**Kick-off memo: bag palletizing robot arm**

Our dealers need a floor-standing robot arm, with its stand and a gripper, that takes filled sacks off a conveyor and stacks them on pallets. Mills, feed plants and cement plants still do this by hand and can't find people for it. We plan 300 a year, in the middle of the market: cost matters, but standstill costs the customer more.

**The work**
- It carries 180 kg, gripper included, at a reach of 3.1 m from its turning axis to the tool's axis.
- Sacks weigh 50 kg and are 500 mm wide and 120 to 180 mm thick, of dusty paper or woven plastic. They stay level and can be laid down at any angle.
- They arrive on roller conveyors with 60 mm rollers at a pitch of 85 mm.
- Pallets are 1,200 by 1,000 mm and 150 mm high, centred 2.0 m from the turning axis, anywhere round it. Stacks reach 2.0 m above the floor.
- It handles 400 sacks an hour in three shifts, about 6,000 hours a year.

**The site**
- Supply is 400 V three-phase, 10 kW, and air at 6 bar. Protection is IP54.
- The stand is anchored to a concrete floor, within 1,850 mm square. Everything together weighs no more than 2,500 kg.
- Dealers lift the arm with a fork-lift truck, forks 120 by 50 mm and 710 mm between centres.
- Dealers also fit grippers of their own, so the tool face follows ISO 9409-1-125-6-M10.

**When things go wrong**
- If the power fails, arm and sack stay where they are.
- If the arm runs into the end of its travel at full speed and load, a dealer must be able to put it right on site with spare parts.

Processes and suppliers are open.

**Design reasoning**

**1. Reaching every corner of the stack**

The links are 400 mm from turning axis to shoulder, 1,200 for the lower arm, 1,280 for the forearm and 250 from wrist pivot to tool axis: 3,130 in all. The sacks' centres lie 1.6 to 2.4 m from the turning axis. With room for the gripper to open, the wrist pivot works between 0.87 and 2.72 m above the floor.

Standing on the floor, the shoulder would be 860 mm high. The far top sack would then put the wrist pivot √(1.75² + 1.86²) = 2.55 m from it, more than both links together. A stand 720 mm high lifts the shoulder to 1,580. The forearm then needs 95° below to 2° above level, and has 113° below to 22° above.

**2. Level sacks without a wrist motor**

The payload hangs 250 mm ahead of the wrist pivot: 180 × 9.81 × 0.25 = 441 N m. A servo there would need a larger reducer than the tool axis has (412 N m), at the far end of the arm. Two parallelograms do it instead: a bowed link from the turret to a bell crank at the elbow, and a rod from there to the wrist. Four driven axes remain.

The upper rod's lever is 394 mm long and comes into line with the rod at 36° up. At 22° its arm is 93 mm and the payload alone puts 441 / 0.093 = 4.7 kN on the rod. That is why the forearm stops there. I size the rod for 10 kN, to cover braking.

**3. Taking weight off the shoulder**

As the wrist stays level, the payload acts at its pivot: 180 × 9.81 × 2.45 = 4.3 kN m. The arm weighs in with about as much again. A 35 N m motor gives 35 × 159 × 0.85 = 4.7 kN m, so the shoulder needs help.

- A counterweight for 5.1 kN m at 0.6 m would weigh 870 kg and break the mass limit.
- A spring balancer pulls with 22.7 kN on a lever of 224 mm: 5.1 kN m with the arm level, and nothing with it upright, where the lower arm stands in balance. J2 then holds an estimated 4.3 kN m at most.

Three springs nest in one can of 300 mm. At 400 sacks an hour they see at least 2.4 million strokes a year, so they must lie under their fatigue limit. The middle one is stressed most, with 647 MPa in shear (7.1 kN, 18 mm wire, Wahl's factor). The bar is 54SiCr6, shot peened. With the arm upright 230 MPa are left; whether the bar bears this swing for life is to be worked out, or the springs must be thicker and longer.

**4. Four axes, two sizes of motor**

J1 to J3 share one 5.5 kW servo, and J2 and J3 one reducer, so dealers stock fewer spares.

- **J1, turning:** 35 × 139 × 0.85 = 4.1 kN m rated, 10.4 peak, 129°/s. With about 3,000 kg m² at full reach, a quarter turn takes 1.64 s at 7 kN m, the most that J2's bearing allows there. Payload and arm overturn the turret with about 11 kN m at rest and 20 in hard braking; the reducer's bearings are rated at 34.3. A 29:108 gear pair sets the motor aside and leaves the centre open for cables.
- **J2, shoulder:** 4.3 kN m needed, 4.7 rated. Speeding up J1 puts up to 10.4 / 3.1 = 3.4 kN sideways on the tool, or 9.1 kN m on this bearing. The balancer pulls 0.2 m beside it and adds up to 4.5, which together is more than the 11 it is rated at. At full reach the controller therefore holds J1 to 7 kN m. It must limit J1 further in as well: at 2.4 m the same sum still gives 8.7 + 3.7 = 12.
- **J3, elbow:** the payload needs 180 × 9.81 × 1.28 = 2.3 kN m of the 4.7 rated. The motor sits at the elbow. A drive rod from the shoulder would save about 1 kN m on J2, but adds a third linkage.
- **J4, tool:** about 15 kg m² at 20 rad/s² needs 300 N m; 410 are there.

**5. An arm carried on one side**

The lower arm stands to the left of the middle plane, with the reducers and motors of J2 and J3 on its right. A fork round the shoulder would need a second bearing. The price is bending in the elbow's cheek at every swing. That cheek is solid at its root and blends in with R30; its stress, estimated at up to 53 MPa either way, needs a fatigue test. Sand-cast A356-T6 bears only about 60 so, too close for a part that holds up arm and sack: the cheek must be thicker, by how much is to be worked out. Only 10 mm part it from the bell crank, which must then move outwards.

Base, turret, arch and balancer can are ductile iron, for stiffness. The castings that swing beyond the shoulder are A356-T6 aluminium.

**6. Holding a dusty sack**

Suction cups leak on woven and dusty sacks. Two rakes of eight 14 mm tines pass through the conveyor's 25 mm gaps instead. Press plates clamp sacks from 102 to 202 mm thick on to them. Each rake needs about 87 N m (245 N of sack at 140 mm, 483 N of pressing at 110 mm). Its cylinder gives 1,870 N × 97 mm = 182 N m. The valves keep their position without current.

**7. Running into the end of travel**

J1's dog pushes a sliding stop, so that a full turn is possible. In a crash, metal folds and is renewed.

- J2 and J3 have aluminium cups, 48 mm across with 4.5 mm walls. To fold at 125 kN, their 615 mm² must bear 203 MPa. 6063-T6 is only sure to yield at 170, so their walls await crush tests too.
- J1's steel tubes must average 125 kN over 61 mm to take 7.6 kJ. Their 217 mm² yield at only 77 kN (S355), so hardening and the rod inside must supply the rest. This is the least certain point of the design. Crush tests must settle their length and wall; thicker ones would strike J2's bearing still harder, so any that prove too weak must be longer.

**8. Cables through a full turn**

Five lines rise through an 88 mm sleeve in J1 and lie in a loose turn in the base. A 44 mm conduit goes on along the arm, with free loops at wrist and tool. The encoder battery has a sealed well of its own.

**Making, at 300 a year**

- **Large castings, links and rod eyes:** sand cast, since this volume won't pay for dies. This asks for draft, about 3 mm of stock on most machined faces, and core openings. Seats that must align are bored in one set-up.
- **Stand:** sawn tube and laser-cut plate, welded; the top is milled flat afterwards, from 20 to 18 mm.
- **Pins, studs, caps and bushes:** turned, with bearing seats ground.
- **Gears:** hobbed, case-hardened, bores ground.
- **Springs:** hot coiled, ends ground.
- **Gripper:** sawn bar, laser-cut plate, bent tines.
- **Bought:** motors, reducers, bearings, seals, cylinders, valves, connectors.

**Assembly and service**

1. Weld and anchor the stand.
2. Join J1's reducer, turret and base, and bolt them on.
3. Fit arch, J1 motor, J2 reducer, lower arm and J2 motor.
4. Close the balancer under a press; hang it with the arm upright, where its force is least.
5. Fit forearm, J3 motor, bowed link and bell crank.
6. Hang the wrist and close the upper loop.
7. Fit cables, then the gripper.

An 8 mm gauge pin sets each axis to zero. Each reducer has a grease nipple and a drain.

**Check against the brief**

- 180 kg: not yet shown in torque, as J2's 4.3 of 4.7 kN m rests on an estimated weight of the arm, which has to be worked out; gripper and sack weigh about 130 kg; J2's bearing is to be tested, above all in emergency stops at full reach. There J1's brake, 72 × 139 = 10 kN m, brings it to 8.7 + 4.5 = 13: its maker must allow that briefly, or J1 needs a weaker brake, and with it a spare motor of its own.
- Reach 3.1 m: met. The elbow stops 17° short of straight, where small moves would ask for very high joint speeds. That leaves 2,453 of the two links' 2,480 mm, and 400 + 2,453 + 250 = 3,103 mm. A forearm of 1,250 mm would miss by 27 mm.
- Pallet and 2.0 m stack: met in reach. Beside sacks already laid, the opening rakes let a sack fall by up to about 0.28 m, which is to be tested.
- All round, sacks at any angle: met, ±180° and ±360°.
- Sack sizes and roller pitch: met, 102 to 202 mm thick and up to about 600 wide, tines at 85 mm.
- 400 sacks an hour: to be tested; two quarter turns take up to 3.3 of the 9 s, two half turns 4.7.
- 6,000 hours a year: missed as yet, as the elbow's cheek is too thin. Its thickness and the bell crank's new place have to be worked out; then cheek, springs and conduit are to be tested. The reducers' life must be calculated from their mean load and speed.
- 10 kW: to be tested; the motors add up to 18.5 kW but never all pull fully together.
- 400 V and 6 bar: met, the motors are wound for the one and the cylinders' forces hold at the other. IP54: to be tested.
- Floor space: met, 1,660 mm square of 1,850.
- Mass: met at an estimated 2,030 kg of 2,500.
- Forks: met, tunnels of 145 by 75 mm at 710.
- Tool face: met, six M10 on a 125 mm circle, recess 80, rim 160.
- Power failure: met for the arm, as J2's brake holds 72 × 159 = 11.4 kN m against 4.3; the grip without air supply is to be tested. Trapped air leaks and would drop the sack, so the rake cylinders have end locks, which catch the rods when the rakes are shut and open only under air. Each holds 1,870 N, and needs to hold 87 / 0.097 = 900 N.
- Crash repair: missed as yet. Crush tests come first, to settle J1's tubes and the cups, and the bearings of J1, J2 and J3 are struck harder than they are rated for. A J2 cup puts 125 × 0.29 = 36 kN m on J1's bearings, the balancer adds 5, and about 20 kN of braking and weight at the shoulder, 0.4 m ahead, another 8. Together that is 49, some 40% over their rating: the reducer's maker must allow one such blow, or the cups must be longer and softer. J1's tubes in turn put up to 125 × 0.29 × 2.7 / 3.1 = 32 kN m on J2's bearing, where the balancer adds up to 4.5, together over three times its rating: unless its maker allows that, J1's stop must give way further at less force, with a longer bed and a wider slider. J3's cup strikes 0.12 m beside its bearing, 125 × 0.12 = 15 kN m against 11: that too needs the maker's word, or a softer cup. The cast stop lugs need a look for cracks after each crash; as a cracked one means a new casting, their stress at 125 kN has to be calculated.
- Middle price: not costed; castings, reducers and motors are to be priced before release.

**Open points**

Not yet in the model that follows:

- Release waits for crush tubes and cups, stop lugs, cheek, springs, J2's load, the reducers' life, prices and the maker's answers on all three bearings.

design.py (build123d, millimetres) builds the pieces and their assembly, and ends with product, the parts list, where each made piece names the folder of its shop programs. Its other words: bodies: what moves as one, the first standing still; joins: how the copies of a body hold; joints: a tree, each at 0 in the pose drawn; stops: copies that meet at the end of a range; loops: pins that close a linkage; couples: gears, screws, belts and cables; springs: their two ends; cables: drawn only; order: each copy with the way it comes from, and how far; show: about six seconds of the product at work; stands: false if it is held, hung or bolted down; mounted: what a wall, door or bench holds; carries: the load of its use; yearly: how many are made in a year; spec: the ratings, loads, sizes and flows of such a product; drives: what moves each axis; tools: tool points with their payload; unit: two parts of one bought reducer or screw; tolerances: datums, sizes and fits that matter, by piece. Part 1 of 6:

FILE: design.py
"""Four-axis bag palletizing robot, 180 kg at 3.1 m, on its welded pedestal, with a tine gripper for 50 kg sacks."""

import functools
import math
from bisect import bisect
from collections import namedtuple
from itertools import accumulate

from build123d import *


def polar(r, angle, centre=(0, 0)):
    return (centre[0] + r * math.cos(math.radians(angle)), centre[1] + r * math.sin(math.radians(angle)))


def circle_of(d, count, start=0, centre=(0, 0)):
    return [polar(d / 2, start + 360 * k / count, centre) for k in range(count)]


def moved(points, by, angle=0):
    return [polar(math.hypot(*p), math.degrees(math.atan2(p[1], p[0])) + angle, by) for p in points]


def corners(w, h, centre=(0, 0)):
    return [(centre[0] + i * w / 2, centre[1] + j * h / 2) for i, j in ((1, 1), (-1, 1), (-1, -1), (1, -1))]


def rounded_box(w, h, r, centre=(0, 0)):
    return [(x, y, r) for x, y in corners(w - 2 * r, h - 2 * r, centre)]


# ---------------------------------------------------------------- axes
# Every link is drawn with x forward along it, y to the robot's left and z up.
PEDESTAL_H = 720
TURRET_Z = 1120  # underside of the turret above the floor
SHOULDER = J2_X, J2_Z = 400, 460  # shoulder axis on the turret
LOWER_ARM_L, FOREARM_L, WRIST_L = 1200, 1280, 250
REAR_LEVER = (-550, 335)  # lower levelling loop: from J2 to the fixed pin, and from the elbow to the bell crank's rear pin
FRONT_LEVER = (320, 230)  # upper levelling loop: from the elbow, and from the wrist pivot, to the rod's pins
TRUNNION = (-225, J2_Z)  # balancer's pivot on the turret
BALANCER_CRANK = 240  # balancer's pin on the lower arm, square to the arm
J1_ANGLE, LOWER_ARM_ANGLE, FOREARM_ANGLE = 119.3, 39.3, -50.5
J1_RANGE, J2_LEAN, ELBOW_RANGE, J4_RANGE = 180, (-40, 90), (28, 163), 360
LINK_Y, ROD_Y = 205, 240  # middle planes of bowed link and balancer, and of the upper rod
DRAFT = 2
STOCK = 3  # machining allowance of the castings
END_MILL = 20
EDGE_BREAK = 0.5  # the chamfer on cut edges that a hand meets
TIP_OFF, NOOK_R, SQUARE_R = 1, 1.5, 0.1  # the chamfer mill's tip runs so far beside an edge, and rounds hollow and square corners so
Pad = namedtuple("Pad", "rise draft")  # of a cast pad, from its root to its milled face

# ---------------------------------------------------------------- standard parts
PITCH = {3: 0.5, 4: 0.7, 5: 0.8, 6: 1, 8: 1.25, 10: 1.5, 12: 1.75, 16: 2, 20: 2.5}
CLEAR = {3: 3.4, 4: 4.5, 5: 5.5, 6: 6.6, 8: 9, 10: 11, 12: 13.5, 16: 17.5, 20: 22}
HEAD = {3: (5.5, 2.5), 4: (7, 3), 5: (8.5, 4), 6: (10, 5), 8: (13, 6), 10: (16, 8), 12: (18, 10), 16: (24, 14), 20: (30, 17)}  # ISO 4762: across, key
SINK = {5: 10, 6: 11, 8: 15, 10: 18, 12: 20, 16: 26, 20: 33}
WASHER = (30, 17, 3)  # ISO 7089 for M16
HARD_WASHERS, HARD_WASHER_T = {8: (23, 8.4), 10: (28, 10.5)}, 4  # DIN 6340
PLAY = 0.04  # off the shaft of a locating fit
PILOT_PLAY = 0.06  # off a large pilot: h7 in H7
PRESS, LIGHT_PRESS = 0.04, 0.015  # on the shaft of a press fit, and under a thin bearing ring
CORD, GROOVE_W, GROOVE_DEEP = 3, 4, 2.4  # O-rings, squeezed by a fifth
PORT_D, PORT_PITCH = 10, 1  # grease nipples of DIN 71412, on the motor's side of each reducer
DRAIN_D, DRAIN_PITCH, DRAIN_L = 16, 1.5, 10  # plugs of DIN 906, beyond its output: new grease drives the old right through it
SHIM_T = 0.5  # a pack of shim rings, chosen at assembly, sets the preload of each pair of taper rollers

# Cycloidal reducers, measured from the output face towards the motor
Reducer = namedtuple("Reducer", "output body flange nose collar seat tail length bore case_holes case_screw sink output_holes output_screw seal")
J1_UNIT = Reducer(400, 460, 520, 12, 87, 130, 142, 130, 138, circle_of(490, 24, 7.5), 12, 14, circle_of(330, 18), 16, 250)
ARM_UNIT = Reducer(250, 284, 325, 12, 45, 83, 123, 137, 38, circle_of(304, 16, 11.25), 12, 0, [polar(105, rib + 60 + a) for rib in (0, 120, 240) for a in (-33, -11, 11, 33)], 16, 150)
J4_UNIT = Reducer(104, 126, 159, 7, 22, 42, 67, 72, 24, circle_of(143, 12, 15), 6, 0, circle_of(84, 6, 30), 10, 60)
J1_RATIO, ARM_RATIO, J4_RATIO = 37.34, 159, 81

# Servo motors, measured from the flange
Servo = namedtuple("Servo", "frame flange pilot circle screw shaft shaft_l shaft_screw key_w key_h key_l length cap rotor stack bearing seal")
BIG_SERVO = Servo(180, 18, 114.3, 200, 12, 35, 79, 10, 10, 8, 56, 275, 55, 100, 125, 80, 55)
SMALL_SERVO = Servo(100, 10, 95, 115, 8, 19, 55, 6, 6, 6, 36, 215, 45, 54, 100, 47, 40)
SHAFT_SHOULDER = 6
SHAFT_SEAL_W = 7  # DIN 3760, in the front shield with its lip towards the reducer: it keeps the grease out of winding and brake
SCREW_BOSS_D, SCREW_BOSS_DEEP = 36, 40  # behind the screws of the large motors, from their seat

# ---------------------------------------------------------------- pedestal
PEDESTAL_W, TUBE, TUBE_WALL, TUBE_R, BOTTOM_RAIL_H = 1200, 100, 6, 10, 80
FLOOR_W, FLOOR_T, FLOOR_R, TOP_BLANK, TOP_T = 1660, 15, 2, 20, 18  # the top plate is milled flat after welding
OPENING = PEDESTAL_W - 2 * TUBE
LEG_L = PEDESTAL_H - TOP_T - FLOOR_T
BRACE, BRACE_WALL, BRACE_R, BRACE_REACH = 60, 4, 6, 258  # its middle line meets leg and rail this far from their corner
GUSSET_L, GUSSET_H, GUSSET_TOE = 225, 200, 30
ANCHORS, ANCHOR_HOLE = [(x, -770) for x in (-770, -260, 260)], 18

# ---------------------------------------------------------------- base, from its mounting face
FOOT_T, BASE_H, BASE_WALL = 40, 330, 10
FOOT = [(500, -335, 30), (500, 335, 30), (395, 460, 30), (-395, 460, 30), (-500, 335, 30), (-500, -335, 30), (-395, -460, 30), (395, -460, 30)]
BASE_LOW, BASE_TOP, BASE_R = (1030, 740), (880, 580), 45
BOX_W, BOX_Y, BOX_H, BOX_DRAFT = 474, -560, 326, 1.2
BOX_WINDOW, BOX_MIDDLE = (380, 230), 165
NECK_D, NECK_ROOM, NECK_TOP = 512, 476, 396
J1_SEAT, DECK_T = 315, 30
WEB_X, WEB_LOW, RIB_YS, RIB_LOW = 226, 120, (-295, -195, 195), 200  # two webs and three ribs lead the deck's loads into the walls
BOX_BLEND, FOOT_BLEND = 32, 12
J1_OUTLET, J1_DRAIN = (0, 106), (276, 301)  # the hole in the seat, and y and z of its plug; the drain passes midway between two screws
TUNNEL, TUNNEL_AT = (145, 75), (355, 243)
FOOT_BOLTS = corners(840, 820) + corners(580, 870)
FOOT_EDGE = 486  # the locating edge
FOOT_DOWELS = [(-150, 440), (150, 440)]  # a round dowel and a diamond pin
PLATE, PLATE_R, PLATE_T = (440, 296), 6, 4
PLATE_SEAL = (394, 246, 27)  # the middle line of its O-ring
EARTH_AT, EARTH_Y = (-170, 85), BOX_Y + 10  # an ear in the window, for the earth lead
PLATE_SCREWS = [(x, BOX_MIDDLE + z) for x in (-207, -70, 70, 207) for z in (-134, 134)]
Plug = namedtuple("Plug", "at length gland cable")  # heavy-duty connectors of sizes 24B, 16B and 6B, with the length of their hoods
PLUGS = {"Power": Plug((-160, 203), 120, 50, 22), "Encoder": Plug((-68, 200), 93, 42, 15), "Signal": Plug((26, 195), 60, 36, 13)}
PLUG_W, PLUG_CUT = 43, 35
AIR_PORTS = [(115, 235), (115, 163)]
BOARD, BOARD_R, BOARD_T, BOARD_AT, BOARD_HOLES, STANDOFF_L = (90, 50), 2, 1.6, (50, 92), corners(80, 40), 10
WELL_AT, WELL, WELL_FLOOR, WELL_RIM = (90, -455), (136, 80), 277, BOX_H + 2  # the battery has a room of its own, walled off from the 400 V
WELL_SEAL, WELL_COVER = (154, 98, 24), (196, 140)
WELL_PLAN, WELL_PAD = rounded_box(WELL_COVER[0] + 4, WELL_COVER[1] + 4, 12, WELL_AT), Pad(6, 5)
WELL_SCREWS = [(x, y) for x in (-86, 0, 86) for y in (-60, 60)]
BATTERY_AT, BATTERY_HOLES, BATTERY_SOCKET_AT = (WELL_AT[0] - 17, WELL_AT[1]), circle_of(76, 2), (WELL_AT[0] + 48, WELL_AT[1] + 18)
SLEEVE_D, SLEEVE_BORE, SLEEVE_L = 100, 88, 252
BOX_FLOOR, TRUNK_CLAMP_AT = 14, (-130, -362)
STOP_Y, STOP_PAD, STOP_GAP, STOP_BLOCK = -299, 334, 40, (145, 72, 36)  # trailing stop of J1
STOP_END, STOP_SHOULDER = STOP_GAP + STOP_BLOCK[0], (32, 28)  # the blocks bear against shoulders of the casting
STOP_BED_W, STOP_BED = STOP_BLOCK[1] + 8, Pad(16, 5)
STOP_ROD_D, STOP_ROD_Z, STOP_TRAVEL, SLIDER = 20, 20, 30, (70, 50, 38)
# The dog strikes the slider's nose and lies 1 over its heel. Heel under the dog and toe on the base take the tilt as a couple of
# 48 kN, so that the rod, which is loose in the slider, only keeps it and guides the tubes
SLIDER_NOSE, SLIDER_BORE = (24, 14), STOP_ROD_D + 1
STOP_SLEEVE, CRUSH_TUBE = (30, 6), (26, 3, 90)  # in a crash a tube folds by 61 under 125 kN, which takes the arm's 7.6 kJ, and is then renewed
TROUGH = (STOP_TRAVEL + SLIDER[0] / 2 + STOP_SLEEVE[1] + CRUSH_TUBE[2] - STOP_GAP, SLIDER[1] + 2)
STOP_SCREWS = [((TROUGH[0] + STOP_BLOCK[0]) / 2, y) for y in (-23, 23)]
DOG, DOG_NOSE, DOG_IN, DOG_R, DOG_SCREWS = (35, 130, 28), (30, 15), 16, 294, circle_of(88, 2, 90)  # let into the turret, so that no screw takes the blow
ZERO_D = 8  # at each axis a gauge pin passes through both links, and so gives the encoder its zero
J1_ZERO_R, J1_ZERO_ANGLE, J1_ZERO_TOP = 296, 45, 362

# ---------------------------------------------------------------- end stops of J2 and J3
# Just past each end of travel a cup on a cast lug meets a pad squarely. In a crash it folds under 125 kN, by 32 at most, and is then
# renewed. It takes 30 for J2's 3.8 kJ forward at full reach and speed, 16 for its 2 kJ backward, and 10 for J3's 1.2 kJ
CUP_D, CUP_WALL, CUP_L, CUP_FLOOR = 48, 4.5, 56, 8
PAD_W, PAD_T, OVERRUN = 50, 3, 0.5
FLANK_W, FLANK_H, FLANK_R, FLANK_STOCK = 64, 60, 8, 5
LUG_DRAFT, LUG_HOLLOW_D = 5, 22
Flank = namedtuple("Flank", "axis r y angle way carries")  # the face of what it carries lies on the radius at angle, and looks anticlockwise if way is 1


def cup_for(pad, axis, turn):
    """The flank of the cup that a pad is about to meet when its link is so far turned against the cup's."""
    return Flank(axis, pad.r, pad.y, pad.angle + turn + pad.way * OVERRUN, -pad.way, CUP_L)


def along_flank(flank, length, before):
    """The ends of a line that lies so far before a flank, anticlockwise round its lug."""
    return moved([(flank.r + way * flank.way * length / 2, flank.way * (before - flank.carries)) for way in (1, -1)], flank.axis, flank.angle)


def flank_corners(flank):
    return [(*at, FLANK_R) for at in along_flank(flank, FLANK_W - 2 * FLANK_R, FLANK_STOCK - FLANK_R)]


STOP_R, J2_STOP_Y, J3_STOP_Y = 290, 32, 112
HORNS_FROM, HORN_Y = (-50, -8), J2_STOP_Y + FLANK_H / 2 - 1
FRONT_HORN, REAR_HORN = Flank(SHOULDER, STOP_R, J2_STOP_Y, -15, 1, PAD_T), Flank(SHOULDER, STOP_R, J2_STOP_Y, 150, -1, PAD_T)
ARM_HORN, FOREARM_HORN = Flank((LOWER_ARM_L, 0), STOP_R, J3_STOP_Y, -154, 1, PAD_T), Flank((0, 0), 245, J3_STOP_Y, 25, 1, PAD_T)
J2_CUPS = [cup_for(horn, (0, 0), lean - 90) for horn, lean in zip((REAR_HORN, FRONT_HORN), J2_LEAN)]
J3_CUP = cup_for(ARM_HORN, (0, 0), 180 - ELBOW_RANGE[0])
CRANK_STOP = cup_for(FOREARM_HORN, (0, 0), 23.5)  # they meet with the forearm 24 degrees up, 12 short of the upper loop's dead centre

# ---------------------------------------------------------------- turret, from its underside
DISC_D, DISC_H, HUB_D, HUB_H = 640, 82, 500, 134
J1_OUTPUT_Z = PEDESTAL_H + J1_SEAT - TURRET_Z
J1_CASE_SEAT = J1_OUTPUT_Z + J1_UNIT.seat
MODULE, WHEEL_TEETH, PINION_TEETH, BACKLASH = 2.5, 108, 29, 0.12
J1_MOTOR = (0, -MODULE * (WHEEL_TEETH + PINION_TEETH) / 2)
MOTOR_PAD, GEAR_ROOM_TOP = 144, 118
J1_PILOT_L, PILOT_RELIEF_R = 16, 62  # past this relief the motor's pilot is bored from below, with the seats of gear and reducer
WHEEL_Z, WHEEL_W, WHEEL_BORE, WHEEL_HOLES = 64, 32, 110, circle_of(160, 6)
WHEEL_BEARING, WHEEL_BEARING_Z = (120, 150, 16), 102  # 61824 C3: tight on the gear, free to slide in the turret
SLEEVE_SEAL = (100, 125, 12)
PINION_W, PINION_L, PINION_HUB = 36, 74, 56
GROMMET, GROMMET_Z = (110, 20), 139  # it shuts the turret's centre and grips the trunks
TRUNKS = [(24, (-11, 0)), (12, (5, -12)), (10, (16, -6)), (8, (6, 4)), (8, (16, 5))]  # power, encoders, signals and two air lines, as they lie in the bundle
GROMMET_HOLES = [(d, (1.5 * u, 1.5 * v - 10)) for d, (u, v) in TRUNKS]
JUNCTION_AT, JUNCTION, JUNCTION_LID = (-165, -120), (140, 70, 260), 80
JUNCTION_LUGS = corners(92, 90, (8, 0))
TURRET_EARTH_AT = (JUNCTION_AT[0] - 56, JUNCTION_AT[1] - 47)
RIM_CLAMP_ANGLE, RIM_CLAMP_R = 152, 288
RIM_HOLES = [polar(290, angle) for angle in range(84, 121, 12)]
J1_GREASE = (60, 190)
NECK = [(165, 125, 35), (262, 105, 30), (500, 330, 24), (400, 460, 150), (260, 520, 30), (150, 400, 20)]
NECK_POCKET = [(182, 184, 22), (285, 176, 18), (360, 243, 12), (J2_X, J2_Z, -198), (178, 392, 14)]
HORNS = [
    [(425, 262, 20), (644, 15, -300), (686, 329, 12), flank_corners(FRONT_HORN)[0], (520, 412, 15)],
    [(160, 392, 20), (290, 470, 20), (295, 560, 15), (232, 600, 18), (196, 602, -14), flank_corners(REAR_HORN)[1], (112, 575, 12)]]
HORN_HOLLOW = ((592, 358), 11)
SPINE = [(-212, 140, 25), (132, 140, 25), (132, 385, 25), (-285, 370, 28), (-285, 262, 28)]  # the wall that carries the arch
SPINE_Y, ARCH_SEAT = -42, 5
MOTOR_PAD_W, MOTOR_PAD_Y = 210, (J1_MOTOR[1] - 96, -30)
SPINE_WINDOW = rounded_box(170, 130, 25, (0, 225))
ARCH_BOLTS = [(-235, 196), (-120, 196), *((x, z) for x in (-272, -120) for z in (278, 360)), (-200, 360)]
ARCH_DOWELS = [(-240, 318), (-160, 318)]

# ---------------------------------------------------------------- the housings of J2 and J3, across the arm
DRUM_D, DRUM_R, DRUM_MOUTH, MOTOR_FACE, MOTOR_WALL = 370, 18, 62, -135, 22
DRUM_PAD_D, DRUM_PAD = 316, Pad(10, 20)
ARM_FACE, ARM_HUB_D, PILOT_L = 70, 364, 8
OUTPUT_Y = ARM_FACE + PILOT_L
CASE_SEAT = OUTPUT_Y - ARM_UNIT.seat
ARM_GREASE = (0, 138)

# ---------------------------------------------------------------- pivots
PIN_D = 40
EYE_D, EYE_W, EYE_LIP, EYE_LIP_D, EYE_GAP = 108, 60, 10, 61, 5
EYE_BEARING, EYE_RING_W = (PIN_D, 68, 38), 37  # NNF 5008, sealed, and the width of its outer ring
CAP_D, CAP_T, CAP_HOLES, CAP_GAP = 100, 10, circle_of(84, 6, 30), 0.2  # by this gap the screws clamp the outer ring
PRONG_W, END_PLATE_D, END_PLATE_T, END_PLATE_GRIP = 60, 52, 12, 5
PIN_FLANGE_D, PIN_FLANGE_T, PIN_HOLES = 88, 10, circle_of(70, 6)
PIN_NECK_D, FORK_BORE, FORK_BUSH_L, FORK_RECESS = 52, 50, 60, 8  # in a fork, the inner ring is clamped between the neck of its pin and a bush
Taper = namedtuple("Taper", "bore od width cone cup cone_seat cup_seat")  # the seats leave room for the cage
CRANK_BEARING, WRIST_BEARING = Taper(50, 90, 21.75, 20, 17, 57, 80), Taper(PIN_D, 68, 19, 19, 14.5, 46, EYE_LIP_D)  # 30210 and 32008, packed with grease

# ---------------------------------------------------------------- arch and balancer
ARCH = [(-225, J2_Z, 100), (-95, 352, 32), (-52, 400, 28), (-55, 722, 25), (-248, 722, 25), (-330, 610, -58)]
ARCH_SILL = [(-240, 191, 25), (-115, 191, 25), (-115, 400, 25), (-274, 420, 25), (-274, 262, 25)]  # a box under the can, which closes the arch to a ring
SILL_LOW, SILL_TOP, SILL_R, SILL_INNER_R = 166, 250, 150, 90
SILL_AT, SILL_ROOM, SILL_ROOM_Y, SILL_CORE_HOLE = (-178, 209), (144, 54), (60, 290), 48
SILL_RIB = [(-256, 180, 8), (-230, 180, 8), (-250, 238, 8), (-292, 238, 8)]
SILL_EDGE = [(ARCH_SILL[4][0], 392, 25), ARCH_SILL[4], *ARCH_SILL[:2], (ARCH_SILL[1][0], 321, 25)]  # where it stands clear of the cheek
ARCH_W, ARCH_ROOM, ARCH_TOP, ARCH_R, ARCH_DRAFT = 400, 336, 717, 85, 1.2
LOW_PIN = (J2_X + REAR_LEVER[0], J2_Z + REAR_LEVER[1])
ARCH_LUG = [(*LOW_PIN, 58), (-205, 738, 14), (-95, 738, 14)]
LUG_Y, LUG_SLOT = (112, 305), (159, 241)
ARCH_HOLES = [(x, 600) for x in (-108, -165, -222)]
HANGER_SCREWS = [(-120, 372), (-84, 372)]
HANGER_CLAMP, HANGER_T = (-102, 165), 8
CAN_D, CAN_BORE, CAN_MOUTH, CAN_BACK, CAN_FRONT, CAN_END_T = 300, 278, 262, -400, 216, 14
CAN_PAD, BUSH_D, BUSH_L = 165, 50, 20
CAN_END_RECESS = (170, 2)
LIFTING_BOSS, LIFTING_BOSS_H = (-105, 0), 26  # tapped for an eye bolt
HEAD_T, HEAD_HUB_D, GUIDE_L, HEAD_SCREWS = 10, 110, 58, circle_of(281, 12, 15)
BALANCER_ROD_D, GUIDE_D, GUIDE_FLANGE, GUIDE_CHAMBER, WIPER = 40, 50, (70, 26), (46, 5), (40, 50, 7)
ROD_END_L, ROD_END_THREAD, ROD_END_IN, BALL_W = 97, 33, 44, 40  # ISO 6982, bore 40: a slit M33 x 2, which two screws clamp
BALANCER_ROD_L, ROD_FLATS = 640, (36, 24)
SPRING_PLATE_D, SPRING_PLATE_T, SPRING_STEP, SPRING_PLAY = 256, 10, 5, 2  # each spring has a step of its own in plate and head
ROD_SEAT, ROD_PILOT, PLATE_GRIP = 20, 3, 11  # the rod ends in the plate's hub, ahead of the outer spring's seat
Spring = namedtuple("Spring", "wire outer coils free")
SPRING_NEST = OUTER_SPRING, MIDDLE_SPRING, INNER_SPRING = Spring(23, 256, 8.75, 740), Spring(18, 200, 11, 730), Spring(14, 152, 14.25, 685)  # 7.9 to 22.7 kN together, packed with grease
SPRING_GRADE = "54SiCr6 1650 MPa"

# ---------------------------------------------------------------- lower arm: rows are x, z0, z1, y0, y1 and fullness
ARM_ROWS = [(-205, -205, 205, 84, 340, 7), (110, -198, 194, 84, 342, 7), (330, -162, 146, 94, 348, 6), (600, -138, 102, 95, 350, 6), (850, -128, 114, 92, 346, 6), (1050, -146, 146, 80, 342, 6), (1362, -162, 162, 78, 342, 7)]
ARM_WALL, FOOT_R, CHEEK_R, CHEEK_Y = 15, 205, 162, 155
ARM_SCOOP = [(752, 215, 20), (972, -30, -65), (1070, -215, 20), (1400, -200, 30), (1400, 215, 30)]  # room for the bell crank
SCOOP_BLEND, CHEEK_ROOT, CHEEK_ROOT_Y = 30, rounded_box(200, 400, 14, (1085, 0)), 165  # the elbow's cheek blends into the scoop's wall, and is solid from behind that wall
RECESS_D, RECESS_FLOOR, RECESS_HUB, RECESS_HUB_TOP, RIB_T = 310, 120, (100, 62), 258, 14
OUTPUT_SCREW_SEAT, GROOVE, DIMPLE = 115, (168, 256), (116, 100)  # round the crank's axle, and under it
ARM_LUG = [(0, BALANCER_CRANK, 60), (-90, 110, 40), (190, 95, 40)]
ARM_LUG_Y, ARM_SLOT = (112, 330), (174, 264)
LUG_DIMPLES = [(70, 178), (-58, 182)]
ARM_CHANNEL, CHANNEL_FLOOR = rounded_box(640, 110, 45, (590, -25)), 330
ARM_CLAMPS, ARM_CLAMP_Y, ARM_CLAMP_SEAT = [(335, -35), (860, -25)], 350, (44, 112, 14)
WINDOW_D, COVER_D, COVER_T, COVER_HOLES = 70, 116, 3, circle_of(94, 4, 45)  # core holes
ARM_WINDOWS, ARM_WINDOW_Y, COVER_PAD_D = [(420, 0), (740, -10)], 86, COVER_D + 10
ARM_PAD, J2_HUB, J3_HUB, ZERO_BOSS_D = Pad(26, 5), Pad(65, DRAFT), Pad(90, DRAFT), 34
J2_LUG, J2_LUG_HOLLOW = [corner for cup in J2_CUPS for corner in flank_corners(cup)], ((298, 12), 76)
J2_RIB_X = STOP_R + 10
J2_RIB, J2_RIB_Y = rounded_box(60, 400, 14, (J2_RIB_X, 0)), 160  # inside the arm, it leads the lug's blow into the walls
ARM_WEDGE, WEDGE_RIB = [(950, -70, 10), (880, -95, 10), *flank_corners(ARM_HORN)], rounded_box(130, 90, 14, (945, -115))
J2_ZERO, J3_ZERO_R, J3_ZERO_ANGLE = (140, 168), 177, 140  # the pins go in with the lower arm upright and the forearm level
ARM_ZEROS = [J2_ZERO, polar(J3_ZERO_R, J3_ZERO_ANGLE, (LOWER_ARM_L, 0))]
ARM_HUBS = [(J2_HUB, ARM_HUB_D, (0, 0)), (J3_HUB, ARM_HUB_D, (LOWER_ARM_L, 0)), *((J2_HUB, ZERO_BOSS_D, at) for at in ARM_ZEROS)]
J3_DRAIN = (LOWER_ARM_L + ARM_HUB_D / 2 + 2, 96)  # x and y of its plug
AXLE_FLANGE_D, AXLE_FLANGE_T, AXLE_SEAT, AXLE_HOLES, AXLE_COLLAR = 130, 18, 141, circle_of(102, 6), 62

# ---------------------------------------------------------------- bell crank and rods
CRANK = [(0, 0, 86), (*FRONT_LEVER, 54), (-20, 1010, -745), (*REAR_LEVER, 54), (-786, -609, -900)]
CRANK_Y, CRANK_PARTING, CRANK_HUB_D, CRANK_PRONG_D = (165, 295), 195, 156, EYE_D - 8
CRANK_HUB, CRANK_PRONG = Pad(CRANK_Y[1] + 2 - CRANK_PARTING, 1.5), Pad(15, DRAFT)
CRANK_POCKET = [(-134, 66, 16), (-98, 22, 12), (0, 0, -84), (102, 24, 14), (160, 76, 16), (150, 102, 16), (-28, 228, 16), (-106, 230, 16)]
CRANK_LUG, CRANK_LUG_HOLLOW = [*flank_corners(CRANK_STOP), (125, 250, 8), (55, 250, 8), (55, 212, 8)], ((94, 228), 160)
CRANK_HOLLOW, CRANK_HOLLOW_Y = [(-30, 200, 16), (140, 96, 16), (158, 128, 16), (158, 230, 16), (-20, 222, 16)], 218  # behind the lug
CRANK_NOTCH_X, CRANK_THIN_X = 200, -150
CRANK_CUP_Y, CRANK_SPACER_L, CRANK_SEAL = 182, 50, (AXLE_COLLAR, 80, 10)
CRANK_CAP_D, CRANK_CAP_HOLES = 130, circle_of(110, 6, 30)
BOW_ROWS = [(25, -28, 40, 178, 232, 5), (150, -18, 68, 175, 235, 5), (350, 12, 114, 173, 237, 5), (600, 30, 140, 173, 237, 5), (850, 12, 114, 173, 237, 5), (1050, -18, 68, 175, 235, 5), (1175, -28, 40, 178, 232, 5)]
ROD_W, ROD_WALL, ROD_R, ROD_SHANK_L, ROD_SPIGOT_L, ROD_BOLTS = 50, 4, 5, 330, 90, (355, 395)
ROD_BOSS, ROD_BOSS_D, ROD_BOSS_H = (85, 0), 26, 4

# ---------------------------------------------------------------- forearm and wrist
FOREARM_ROWS = [(40, -142, 142, -116, 46, 7), (250, -122, 122, -112, 54, 7), (550, -91, 91, -100, 70, 7), (930, -67, 67, -86, 78, 7), (1160, -57, 57, -72, 72, 7), (1338, -58, 58, -66, 66, 7)]
FOREARM_WALL, TIP_R, TIP_Y = 11, 58, 70
FOREARM_WINDOWS = [((330, 0), -120), ((800, 0), -100)]
FOREARM_CLAMPS = [((520, 0), -112), ((990, 0), -92)]
FOREARM_WINDOW_PAD, FOREARM_CLAMP_PAD, FOREARM_CLAMP_SEAT = Pad(36, 5), Pad(34, 4), (44, 108, 14)
FOREARM_LUG, FOREARM_LUG_HOLLOW = [*flank_corners(J3_CUP), (312, 98, 8), *flank_corners(FOREARM_HORN)], ((276, 82), 80)
FOREARM_RIB_X = 278
FOREARM_RIB, FOREARM_RIB_Y = rounded_box(76, 300, 14, (FOREARM_RIB_X, 0)), -5  # inside, behind the lug
FOREARM_BOSS, FOREARM_BOSS_D, FOREARM_BOSS_Y = (860, -10), 22, 81
WRIST_D, WRIST_ROOM, WRIST_LOW, WRIST_TOP, WRIST_TOP_R = 204, 176, -55, 135, 11
WRIST_NECK_D, J4_SEAT, J4_MOTOR_Z, J4_MOTOR_WALL = 162, -105, 10, 28
J4_PAD_D, GUTTER_Z, WEEP_D, WEEP_Z = 138, -4, 12, 1  # the motor stands on a pad, and the gutter round it drains to front and rear
CHEEK_IN, CHEEK_SPOT, CHEEK_FACE, CHEEK_OUT = 77, 106, 108, 119
WRIST_HUB = Pad(CHEEK_OUT, 1.2)
WRIST_CHEEK = [(0, 0, 58), (240, -35, 20), (240, 112, 20), (150, 105, 20)]
WRIST_LEVER = [(0, 0, 58), (240, -35, 20), (350, 60, -85), (*FRONT_LEVER, 56)]
WRIST_WEB = [(28, -70, 20), (62, -52, -14), (235, -10, 20)]  # a web under the forearm's tip ties the cheeks, so that they hold their bearings square
WRIST_LEAN = 55  # the lever leans out along this direction
WRIST_WINDOW = [(84, 12, 16), (142, 14, 18), (142, 66, 18)]
WRIST_PAD, WRIST_PAD_HOLES = rounded_box(96, 34, 8, (122, -32)), [(95, -32), (149, -32)]
WRIST_CLAMP, WRIST_CLAMP_SLOPE, J4_GREASE = (212, 0), 62, (240, -30)
FOREARM_EARTH_AT, WRIST_EARTH_AT = (125, 0), (192, 80)
WRIST_SEAL = (52, 68, 8)
J4_CORD, J4_SEAL_STEP = 1.5, (99, 1.15)  # the O-ring round the pilot of the small motor
FLANGE_D, FLANGE_RECESS, FLANGE_T, FLANGE_PILOT, FLANGE_CIRCLE = 160, (80, 8), 30, 4, 125  # ISO 9409-1-125-6-M10
GRIPPER_BOLTS = circle_of(FLANGE_CIRCLE, 6, 30)
FLANGE_DOWELS = [(FLANGE_CIRCLE / 2, 0)]
J4_DRAIN_Z, FLANGE_ZERO_Z, FLANGE_ZERO_ANGLE = 18, 23, 90
J4_OUTPUT_Z = J4_SEAT - J4_UNIT.seat
TOOL_Z = J4_OUTPUT_Z - FLANGE_T
ZERO_BAR, ZERO_BAR_X, ZERO_BAR_TOP = (12, 20, 104), WRIST_L + 83, -60  # it reaches past J4's reducer, and guides the gauge pin into the flange
ZERO_BAR_DOWELS, ZERO_BAR_SCREW, ZERO_BAR_GRIP = [(0, -67), (0, -95)], (0, -81), 5.5
CONDUIT_D, CLAMP_H, CLAMP_SCREWS = 44, 36, 80

# ---------------------------------------------------------------- gripper, from the tool face; x across the sack, y along it
ADAPTER, ADAPTER_R, ADAPTER_T = (370, 300), 12, 20
RAIL, RAIL_X, RAIL_SCREWS = (60, 640, 30), 155, (-120, 120)
BEAM, BEAM_Y = (760, 40, 80), 300
BEAM_TOP = -ADAPTER_T - RAIL[2]
SHAFT_X, SHAFT_D, SHAFT_SQUARE, SWING_ARM_T, SWING_ARM_Y = 265, 30, 22, 10, 330
PILLOW_H, PILLOW_BOLTS, PILLOW_FOOT = 42.9, 121, 17  # UCP206
SHAFT_Z = BEAM_TOP - BEAM[2] - PILLOW_H
SWING_ARM = [(0, 0, 46), (-15, -110, -52), (60, -205, 19), (72, -120, 22), (62, -35, 36)]
SWING_ARM_HOLES = [(52, -14), (70, -48)]
RAKE_BARS, RAKE_BAR = [(60, -125), (60, -205)], 20
TINE_D, TINE_R, TINE_COUNT, TINE_PITCH, TINE_TOP, TINE_LOW, TINE_L = 14, 28, 8, 85, -108, -275, 295  # shut, their tips are 60 apart
LEVER_L, LEVER_ANGLE, LEVER_T, LEVER_Y, CLEVIS_PIN = 105, 72, 16, 200, 16
CYLINDER_PIVOT, CYLINDER_STROKE = (-RAIL_X, -104), 100  # it swings the rake by 58 degrees, and holds it shut with 180 N m
PRESS_BODY, PRESS_STROKE, PRESS_Z, PRESS_SCREWS = (48, 112, 160), 100, -225, corners(32, 96)  # one under each rail, for sacks from 110 to 200 thick
PRESS_BORE, PRESS_ROD, PRESS_GUIDE_D, PRESS_GUIDES = 32, 16, 20, circle_of(78, 2, 90)
PRESS_PLATE, PRESS_T, PRESS_LIP, PRESS_STRIP = (130, 420), 4, 30, (40, 400, 10)  # each presses the sack on to the tines of its own side
VALVE, VALVE_SCREWS = (150, 70, 70), (-83, 83)
GRIPPER_CLAMP_AT = (230, -16)  # on the outer side of a beam


# ================================================================ shapes
def belt_edges(circles, grow=0):
    """The runs and arcs, in turn, of a belt laid anticlockwise round circles (x, y, r); with a negative r it passes on the hollow side."""
    circles = [(x, y, r + grow) for x, y, r in circles]
    if len(circles) == 1:
        return [Pos(*circles[0][:2]) * Edge.make_circle(circles[0][2])]
    runs = []
    for (x0, y0, r0), (x1, y1, r1) in zip(circles, circles[1:] + circles[:1]):
        way = math.atan2(y1 - y0, x1 - x0) - math.asin((r1 - r0) / math.hypot(x1 - x0, y1 - y0))
        out = Vector(math.sin(way), -math.cos(way))
        runs.append((Vector(x0, y0) + out * r0, Vector(x1, y1) + out * r1))
    edges = []
    for (a, b), (c, _) in zip(runs, runs[1:] + runs[:1]):
        edges += [Edge.make_line(a, b), Edge.make_tangent_arc(b, (b - a).normalized(), c)]
    return edges


def belt(circles, grow=0):
    return Face(Wire(belt_edges(circles, grow)))


def side(y):
    """The plane of a side view at y; its x and y are the link's x and z."""
    return Plane.XZ.offset(-y)


def drafted(outlines, edge=(0, 0)):
    """A solid through parallel outlines, the first and last with rounded edges."""
    solid = Solid.make_loft([face.outer_wire() for face in outlines], ruled=True)
    for face, radius in zip((outlines[0], outlines[-1]), edge):
        if radius:
            solid = solid.fillet(radius, min(solid.faces(), key=lambda f: (f.center() - face.center()).length).edges())
    return solid


def slab(circles, y0, y1, parting=None, edge=(0, 0), draft=DRAFT):
    """A side outline from y0 to y1, at full size on the parting and drafted away from it."""
    parting = (y0 + y1) / 2 if parting is None else parting
    levels = [y0, parting, y1] if y0 < parting < y1 else [y0, y1]
    return drafted([side(y) * belt(circles, -abs(y - parting) * math.tan(math.radians(draft))) for y in levels], edge)


def outline_of(profile):
    """A half section in the xz plane from points (r, z); a third number rounds that corner, or chamfers it if negative."""
    points = []
    for before, p, after in zip(profile[-1:] + profile[:-1], profile, profile[1:] + profile[:1]):
        here = Vector(p[0], 0, p[1])
        points += [here - (Vector(q[0], 0, q[1]) - here).normalized() * p[2] for q in (before, after)] if len(p) == 3 and p[2] < 0 else [here]
    face = Face(Wire.make_polygon(points))
    for r, z, radius in (p for p in profile if len(p) == 3 and p[2] > 0):
        face = face.fillet_2d(radius, [min(face.vertices(), key=lambda v: math.hypot(v.X - r, v.Z - z))])
    return face


def turned(profile, place=Location()):
    """A body of revolution about z."""
    return place * Solid.revolve(outline_of(profile), 360, Axis.Z)


def tube(d, bore, z0, z1, place=Location()):
    return turned([(bore / 2, z0), (d / 2, z0), (d / 2, z1), (bore / 2, z1)], place)


def prism(circles, z0, z1, draft=0, edge=(0, 0)):
    """A plan outline from z0 to z1, narrowing by the draft."""
    if not draft:
        return Solid.extrude(Pos(0, 0, z0) * belt(circles), (0, 0, z1 - z0))
    return drafted([Pos(0, 0, z0) * belt(circles), Pos(0, 0, z1) * belt(circles, -abs(z1 - z0) * math.tan(math.radians(draft)))], edge)


def across(at=(0, 0), y=0):
    """Places a round piece with its z along the link's y, on the axis through (x, z)."""
    return Pos(at[0], y, at[1]) * Rot(-90, 0, 0)


def boss(d, y0, y1, at=(0, 0), parting=None, edge=4, draft=DRAFT):
    """A round cast boss across the link, of diameter d on the parting."""
    parting = (y0 + y1) / 2 if parting is None else parting
    r = lambda y: d / 2 - abs(y - parting) * math.tan(math.radians(draft))
    ends = [(r(y), y, edge) if edge else (r(y), y) for y in (y0, y1)]
    return turned([(0, y0), ends[0], *([(d / 2, parting)] if y0 < parting < y1 else []), ends[1], (0, y1)], across(at))


def section(x, z0, z1, y0, y1, n, parting, slope):
    """A link's outline across x: 2 for n is an ellipse, 6 nearly square; both halves lean in from the parting by slope."""
    z, half, edges = (z0 + z1) / 2, (z1 - z0) / 2, []
    for wide in (y1 - parting, y0 - parting):
        lean = min(slope * abs(wide), 0.6 * half)
        turns = [k * math.pi / 400 for k in range(401)]
        rise = [abs(math.sin(t)) ** (2 / n) if 0 < k < 400 else 0 for k, t in enumerate(turns)]
        fine = [Vector(x, parting + wide * r, z + (half - lean * r) * math.copysign(abs(math.cos(t)) ** (2 / n), math.cos(t))) for t, r in zip(turns, rise)]
        run = [0, *accumulate((b - a).length for a, b in zip(fine, fine[1:]))]
        spots = [(bisect(run, s := run[-1] * k / 16) - 1, s) for k in range(1, 16)]
        points = [fine[0], *(fine[i] + (fine[i + 1] - fine[i]) * ((s - run[i]) / (run[i + 1] - run[i])) for i, s in spots), fine[-1]]
        ways = [Vector(0, way * wide, -lean).normalized() * (run[-1] / 16) for way in (1, -1)]
        edges.append(Edge.make_spline(points, ways, parameters=list(range(17)), scale=False))
    return Wire(edges)


def barrel(row, depth, parting):
    """Rows that close a link's end as a barrel about y, which narrows at its tip for draft."""
    x, z0, z1, y0, y1, n = row
    z, rows = (z0 + z1) / 2, []
    for f in (0.12, 0.2, 0.3, 0.4, 0.5, 0.6, 0.7, 0.8, 0.87, 0.93, 0.97, 0.99, 1):
        g = 1 - (1 - f) ** 4 * 1.3
        rows.append((x + depth * (1 - math.sqrt(1 - f * f)), z + (z0 - z) * f, z + (z1 - z) * f, parting + (y0 - parting) * g, parting + (y1 - parting) * g, n))
    return rows


def even(rows, count):
    """Rows at even steps, on curves that pass through the given ones and never overshoot them."""
    steps = [math.hypot(b[0] - a[0], max(abs(v - u) for u, v in zip(a[1:5], b[1:5]))) for a, b in zip(rows, rows[1:])]
    rates = [[(v - u) / h for u, v in zip(a, b)] for a, b, h in zip(rows, rows[1:], steps)]
    slopes = [rates[0], *([2 * p * q / (p + q) if p * q > 0 else 0 for p, q in zip(a, b)] for a, b in zip(rates, rates[1:])), rates[-1]]
    out = []
    for i in range(count):
        s, k = i * sum(steps) / (count - 1), 0
        while k < len(steps) - 1 and s > steps[k]:
            s, k = s - steps[k], k + 1
        t, h = s / steps[k], steps[k]
        out.append([(1 + 2 * t) * (1 - t) ** 2 * a + t * (1 - t) ** 2 * h * p + t * t * (3 - 2 * t) * b + t * t * (t - 1) * h * q for a, b, p, q in zip(rows[k], rows[k + 1], slopes[k], slopes[k + 1])])
    return out


def body(rows, parting, wall=0, start=0, end=0, count=16):
    """A smooth link along x through rows (x, z0, z1, y0, y1, n); start and end are the radii of barrel ends. With wall: the room inside."""
    rows = [(x, z0 + wall, z1 - wall, y0 + wall, y1 - wall, n) for x, z0, z1, y0, y1, n in rows]
    if start:
        rows = barrel(rows[0], start, parting) + rows[1:]
    if end:
        rows = rows[:-1] + barrel(rows[-1], -end, parting)[::-1]
    rows = even(rows, count)
    near = [(rows[max(k - 1, 0)], rows[min(k + 1, count - 1)]) for k in range(count)]
    steep = [min(math.hypot(1, max(abs(b[1] - a[1]), abs(b[2] - a[2])) / (b[0] - a[0])), 4) for a, b in near]
    return Solid.make_loft([section(*row, parting, math.tan(math.radians(DRAFT)) * s) for row, s in zip(rows, steep)])


# ================================================================ machined features
# A face is named by the way it looks and its level; points on it are (x, z), (x, y) or (y, z). A slanted one has a frame of its own.
Looking = namedtuple("Looking", "axis way level frame", defaults=[Location()])
left, right = functools.partial(Looking, "Y", 1), functools.partial(Looking, "Y", -1)
top, under = functools.partial(Looking, "Z", 1), functools.partial(Looking, "Z", -1)
front, back = functools.partial(Looking, "X", 1), functools.partial(Looking, "X", -1)


def spots(face, points):
    """Places on a face, each with z pointing out of it."""
    k = "XYZ".index(face.axis)
    out = [face.way * (i == k) for i in range(3)]
    return [face.frame * Location(Plane((*p[:k], face.level, *p[k:2]), (0, 1, 0) if k == 0 else (1, 0, 0), out)) for p in points]


def cut(face, points, tool):
    add([place * tool for place in spots(face, points)], mode=Mode.SUBTRACT)


def point_of(d):
    return d / 2 / math.tan(math.radians(70))


def faced(face, points, w, h=None, above=12):
    """Mills a round, or a w by h, patch down to the face."""
    cut(face, points, prism(rounded_box(w, h, 11), 0, above) if h else tube(w, 0, 0, above))


def flanked(face, points, above):
    """Mills a flank with the side of an end mill, whose tip runs on the face from one point to the other."""
    start, end = spots(face, points)
    way = end.position - start.position
    add(Plane(start.position, way, start.z_axis.direction).location * prism([(x, 0, END_MILL / 2) for x in (0, way.length)], 0, above), mode=Mode.SUBTRACT)


def bored(face, points, d, depth, lead=1):
    """A finished seat with its lead-in."""
    cut(face, points, turned([(0, -depth), (d / 2, -depth), (d / 2, -lead), (d / 2 + lead, 0), (0, 0)]) if lead else tube(d, 0, -depth, 0))


def led_in(face, points, d, lead=1):
    """The lead-in of a seat that is bored from the far side."""
    cut(face, points, turned([(0, -lead), (d / 2, -lead), (d / 2 + lead, 0), (0, 0)]))


def level_with(face, height=0):
    """The plane so far above a face, on which the face's points hold."""
    return face.frame * {"X": Plane.YZ.offset, "Y": side, "Z": Plane.XY.offset}[face.axis](face.level + face.way * height).location


def broken(face, points):
    """Breaks the edge round a face, whose outline is a belt round the circles (x, y, r)."""
    outline = level_with(face) * belt(points).outer_wire()
    flat = min(faces().filter_by(GeomType.PLANE), key=lambda f: abs(f.bounding_box().min - outline.bounding_box().min) + abs(f.bounding_box().max - outline.bounding_box().max))
    chamfer([edge for edge in flat.outer_wire().edges() if outline.distance_to(edge @ 0.5) < EDGE_BREAK / 2], EDGE_BREAK)


def broken_along(face, points):
    """Breaks a straight edge; the chamfer mill's tip runs from one point to the other."""
    add(drafted([level_with(face, r - EDGE_BREAK - TIP_OFF) * belt([(*p, r) for p in points]) for r in (0.2, 2 * TIP_OFF)]), mode=Mode.SUBTRACT)


def broken_round(face, points, stretch):
    """Breaks the edge along a stretch of a belt round the circles (x, y, r)."""
    path = Wire(belt_edges(points, TIP_OFF)[stretch])
    add(drafted([level_with(face, r - EDGE_BREAK - TIP_OFF) * Face(path.offset_2d(r)) for r in (0.2, 2 * TIP_OFF)]), mode=Mode.SUBTRACT)

def broken_ring(face, points):
    """Breaks the edge of a round boss (x, y, r) whose fillet reaches its face."""
    tip = points[0][2] + TIP_OFF
    cut(face, points, turned([(tip + r, abs(r) - EDGE_BREAK - TIP_OFF) for r in (-2 * TIP_OFF, 0, 2 * TIP_OFF)], Rot(0, 0, 60)))


def lean_of(pad):
    return pad.rise * math.tan(math.radians(pad.draft))


def on_pad(pad, circles):
    """What the draft leaves of a pad's outline at its milled face."""
    return [(x, y, r - lean_of(pad)) for x, y, r in circles]


def sunk(face, points, d, above):
    """A counterbore or spot face whose floor is the face."""
    cut(face, points, tube(d, 0, 0, above))


def drilled(face, points, d, depth):
    cut(face, points, turned([(0, -depth - point_of(d)), (d / 2, -depth), (d / 2, 0), (0, 0)]))


def reamed(face, points, d, depth, beyond=2):
    pilot, floor = (d - 0.3) / 2, depth + beyond
    cut(face, points, turned([(0, -floor - point_of(2 * pilot)), (pilot, -floor), *[(pilot, -depth)] * bool(beyond), (d / 2, -depth), (d / 2, -0.5), (d / 2 + 0.5, 0), (0, 0)]))


def tap_drill(size, fine=0):
    return round(size - (fine or PITCH[size]), 1)


def tapped(face, points, size, depth, fine=0):
    """fine is the pitch, where it isn't the coarse one."""
    core, floor = tap_drill(size, fine) / 2, depth + 3 * (fine or PITCH[size])
    cut(face, points, turned([(0, -floor - point_of(2 * core)), (core, -floor), (core, -depth), (size / 2, -depth), (size / 2, 0), (0, 0)]))


def grease_port(face, points, depth):
    tapped(face, points, PORT_D, depth, PORT_PITCH)


def drain_port(face, points):
    tapped(face, points, DRAIN_D, DRAIN_L + 4, DRAIN_PITCH)


def grooved(face, points, w, h, r):
    """A groove for an O-ring, along a w by h rectangle with corners of radius r."""
    outer, inner = [prism(rounded_box(w + grow, h + grow, r + grow / 2), -GROOVE_DEEP, 0) for grow in (GROOVE_W, -GROOVE_W)]
    cut(face, points, outer - inner)


def counterbored(face, points, size, grip, above):
    """A hole for a cap screw whose head bears on the face."""
    sunk(face, points, SINK[size], above)
    drilled(face, points, CLEAR[size], grip)


def spun(profile):
    """The lathe's work: a half section revolved about z."""
    add(turned(profile))


def flank_face(flank):
    """A stop's flank as a face, and the middle of it."""
    return Looking("Z", flank.way, -flank.way * flank.carries, Pos(flank.axis[0], 0, flank.axis[1]) * Rot(0, -flank.angle, 0)), [(flank.r, flank.y)]


def stop_seat(flank, way):
    """Mills a stop's flank from the left (1) or the right (-1), and taps it if it carries a cup."""
    flanked(Looking("Y", way, flank.y - way * FLANK_H / 2), along_flank(flank, FLANK_W + END_MILL, END_MILL / 2), FLANK_H + 2)
    if flank.carries == CUP_L:
        tapped(*flank_face(flank), 10, 25)


def stop_lug(circles, tip, root, draft=LUG_DRAFT):
    """A lug across the link, which widens from its tip to its root."""
    return slab(circles, *sorted((tip, root)), tip, (4, 0) if tip < root else (0, 4), -draft)


def lug_hollow(at, tip, root):
    """A finger of sand, which takes the heavy middle out of a lug."""
    return boss(LUG_HOLLOW_D, *sorted((tip, root)), at, tip, 8, -3)


def round_pad(pad, d, y, at):
    """A pad on a link's right side, d across at its root, with stock on its face at y."""
    return boss(d, y - STOCK, y + pad.rise, at, y + pad.rise, 0, pad.draft)


def clamp_holes(at, angle=90):
    return circle_of(CLAMP_SCREWS, 2, angle, at)


def blend(part, shapes, radius=8):
    """Adds shapes to a casting, with a fillet round their roots."""
    add(shapes)
    fillet(part.edges(Select.NEW), radius)


def casting(outside, cores):
    """The raw casting: the pattern's body less its cores."""
    for core in cores:
        outside = outside - core
    return outside


# ================================================================ castings
# Each has its outside as the pattern has it, with stock on the machined faces, and its cores with their prints.
# Those of aluminium are heat treated to T6 before they are machined, for the sake of their screw seats and stop lugs
# Inside corners that are drawn sharp get a fillet of R5 on the pattern
def base_body(grow=0, bottom=FOOT_T - 4, edge=10):
    return drafted([Pos(0, 0, z) * belt(rounded_box(*size, BASE_R), grow) for z, size in ((bottom, BASE_LOW), (BASE_H + grow, BASE_TOP))], (0, edge))


def box_blend(way):
    """The hollow blend between one side of the connector box and the body's sloping wall."""
    outlines = []
    for z in (FOOT_T - 4, BOX_H - 8):
        x, y = BOX_W / 2 - lean_of(Pad(z + STOCK, BOX_DRAFT)), ((BASE_LOW[1] - BASE_TOP[1]) * (z - FOOT_T + 4) / (BASE_H - FOOT_T + 4) - BASE_LOW[1]) / 2
        corner = Face(Wire.make_polygon([(way * u, v, z) for u, v in corners(BOX_BLEND, BOX_BLEND, (x + BOX_BLEND / 2 - 3, y - BOX_BLEND / 2 + 3))]))
        outlines.append((corner - Face(Wire.make_circle(BOX_BLEND + 0.5, Plane((way * (x + BOX_BLEND), y - BOX_BLEND, z))))).face())
    return drafted(outlines)


@functools.cache
def base_outside():
    seat = J1_SEAT + PILOT_L
    with BuildPart() as base:
        add(prism(FOOT, -STOCK, FOOT_T, DRAFT, (0, 5)))
        add(base_body())
        add(prism(rounded_box(BOX_W, 330, 12, (0, BOX_Y - 12 + 165)), -STOCK, BOX_H, BOX_DRAFT, (0, 6)))
        blend(base, turned([(0, BASE_H - 20), (NECK_D / 2 + 2, BASE_H - 20), (NECK_D / 2 - 1, NECK_TOP, 4), (0, NECK_TOP)]), 5)
        add([box_blend(way) for way in (1, -1)])
        add(Solid.make_loft([(Pos(0, 0, FOOT_T + FOOT_BLEND * up) * belt(rounded_box(BASE_LOW[0] - 90, BASE_LOW[1] + 2 * FOOT_BLEND * out, BASE_R))).outer_wire() for up, out in ((-0.1, 1), (0.3, 0.2), (1.2, -0.5))]))
        add(prism(rounded_box(2 * STOP_END + 16, STOP_BED_W, 8, (0, STOP_Y)), STOP_PAD - STOP_BED.rise, STOP_PAD + STOCK, STOP_BED.draft))
        add([prism(rounded_box(STOP_SHOULDER[0] + 10, STOP_BLOCK[1] + 2, 6, (way * (STOP_END + STOP_SHOULDER[0] / 2), STOP_Y)), BOX_H - 8, STOP_PAD + STOP_SHOULDER[1], DRAFT, (0, 2)) for way in (1, -1)])
        add(turned([(0, BASE_H - 5), (20, BASE_H - 5), (17, J1_ZERO_TOP, 3), (0, J1_ZERO_TOP)], Pos(*polar(J1_ZERO_R, J1_ZERO_ANGLE))))
        add(prism(WELL_PLAN, WELL_RIM - WELL_PAD.rise, WELL_RIM + STOCK, WELL_PAD.draft))
        add(prism(rounded_box(*WELL, 16, WELL_AT), WELL_RIM + STOCK + 1, WELL_FLOOR + STOCK, DRAFT), mode=Mode.SUBTRACT)
        add(turned([(0, seat), (NECK_ROOM / 2, seat, 6), (NECK_ROOM / 2 + 4, NECK_TOP + 5), (0, NECK_TOP + 5)]), mode=Mode.SUBTRACT)
    return base.part


def tunnel_core(way):
    """Behind its mouths a fork tunnel widens out to the sloping wall, which so keeps its thickness"""
    mouths, belly = [Solid.extrude(side(-420) * belt(rounded_box(*TUNNEL, 10, (way * x, TUNNEL_AT[1]))), (0, 840, 0)) for x in (TUNNEL_AT[0], TUNNEL_AT[0] + TUNNEL[0] / 2)]
    return mouths + (belly & base_body(-BASE_WALL, FOOT_T - 6))


@functools.cache
def base_cores():
    with BuildPart() as room:
        add(base_body(-BASE_WALL, FOOT_T - 6))
        add(prism(rounded_box(BASE_LOW[0] - 70, BASE_LOW[1] - 50, 40), -60, FOOT_T, DRAFT))
        add(prism(rounded_box(BOX_W - 30, 320, 10, (0, BOX_Y + 16 + 160)), BOX_FLOOR, BOX_H - BASE_WALL, 1.2, (0, 6)))
        add(Solid.extrude(side(BOX_Y - 30) * belt(rounded_box(*BOX_WINDOW, 20, (0, BOX_MIDDLE))), (0, 70, 0)))
        add(prism(rounded_box(BOX_W + 30, 60, 5, (0, BOX_Y - STOCK - 30)), -20, BOX_H + 20))
        add([Solid.extrude(side(-420) * belt(rounded_box(260, TUNNEL[1] + 2 * BASE_WALL, 18, (way * (TUNNEL_AT[0] + 130 - TUNNEL[0] / 2 - BASE_WALL), TUNNEL_AT[1]))), (0, 840, 0)) for way in (1, -1)], mode=Mode.SUBTRACT)
        add(slab([(*EARTH_AT, 12), (-BOX_W / 2 + 14, EARTH_AT[1], 12)], EARTH_Y - STOCK, EARTH_Y + 22), mode=Mode.SUBTRACT)
        add(turned([(0, J1_SEAT - DECK_T), (225, J1_SEAT - DECK_T, 20), (266, BASE_H), (0, BASE_H)]), mode=Mode.SUBTRACT)
        add([prism(rounded_box(BASE_WALL + 4, 800, 5, (way * WEB_X, 60)), BASE_H, WEB_LOW, 0.6) for way in (1, -1)], mode=Mode.SUBTRACT)
        add([prism(rounded_box(2 * TUNNEL_AT[0] if abs(y) < WEB_X else 2 * WEB_X, BASE_WALL + 3, 5, (0, y)), BASE_H, RIB_LOW, 0.6) for y in RIB_YS], mode=Mode.SUBTRACT)
        add(prism(rounded_box(44, 160, 8, (0, 260)), BASE_H, J1_DRAIN[1] - 24, DRAFT), mode=Mode.SUBTRACT)
        add([prism(rounded_box(*WELL_COVER, 12, WELL_AT), BOX_H, WELL_RIM - 24, DRAFT), prism(rounded_box(WELL[0] + 2 * BASE_WALL, WELL[1] + 2 * BASE_WALL, 26, WELL_AT), BOX_H, WELL_FLOOR - 14, DRAFT)], mode=Mode.SUBTRACT)
        add(turned([(0, 200), (SLEEVE_D / 2 - STOCK, 200), (SLEEVE_D / 2 - STOCK, J1_SEAT + 10), (SLEEVE_D / 2 - 6, J1_SEAT + 50), (0, J1_SEAT + 50)]))
    return [room.part, tunnel_core(1), tunnel_core(-1)]


def sole_outline():
    """The foot with the connector box, seen from below."""
    foot = on_pad(Pad(STOCK, DRAFT), FOOT)
    x, y = BOX_W / 2 - lean_of(Pad(STOCK, BOX_DRAFT)), foot[-1][1] - foot[-1][2]
    flank = [(x - SQUARE_R, BOX_Y + SQUARE_R, SQUARE_R), (x + NOOK_R, y - NOOK_R, -NOOK_R)]
    return [*foot[:-1], *((-x, y, r) for x, y, r in flank[::-1]), *flank, foot[-1]]


def box_edges():
    """Beside the sides and the top of the connector box's milled face."""
    low, high = [(BOX_W / 2 - lean_of(Pad(z + STOCK, BOX_DRAFT)) + TIP_OFF, z) for z in (-TIP_OFF, BOX_H + TIP_OFF)]
    return [low, high], [high, (-high[0], high[1])], [(-x, z) for x, z in (high, low)]
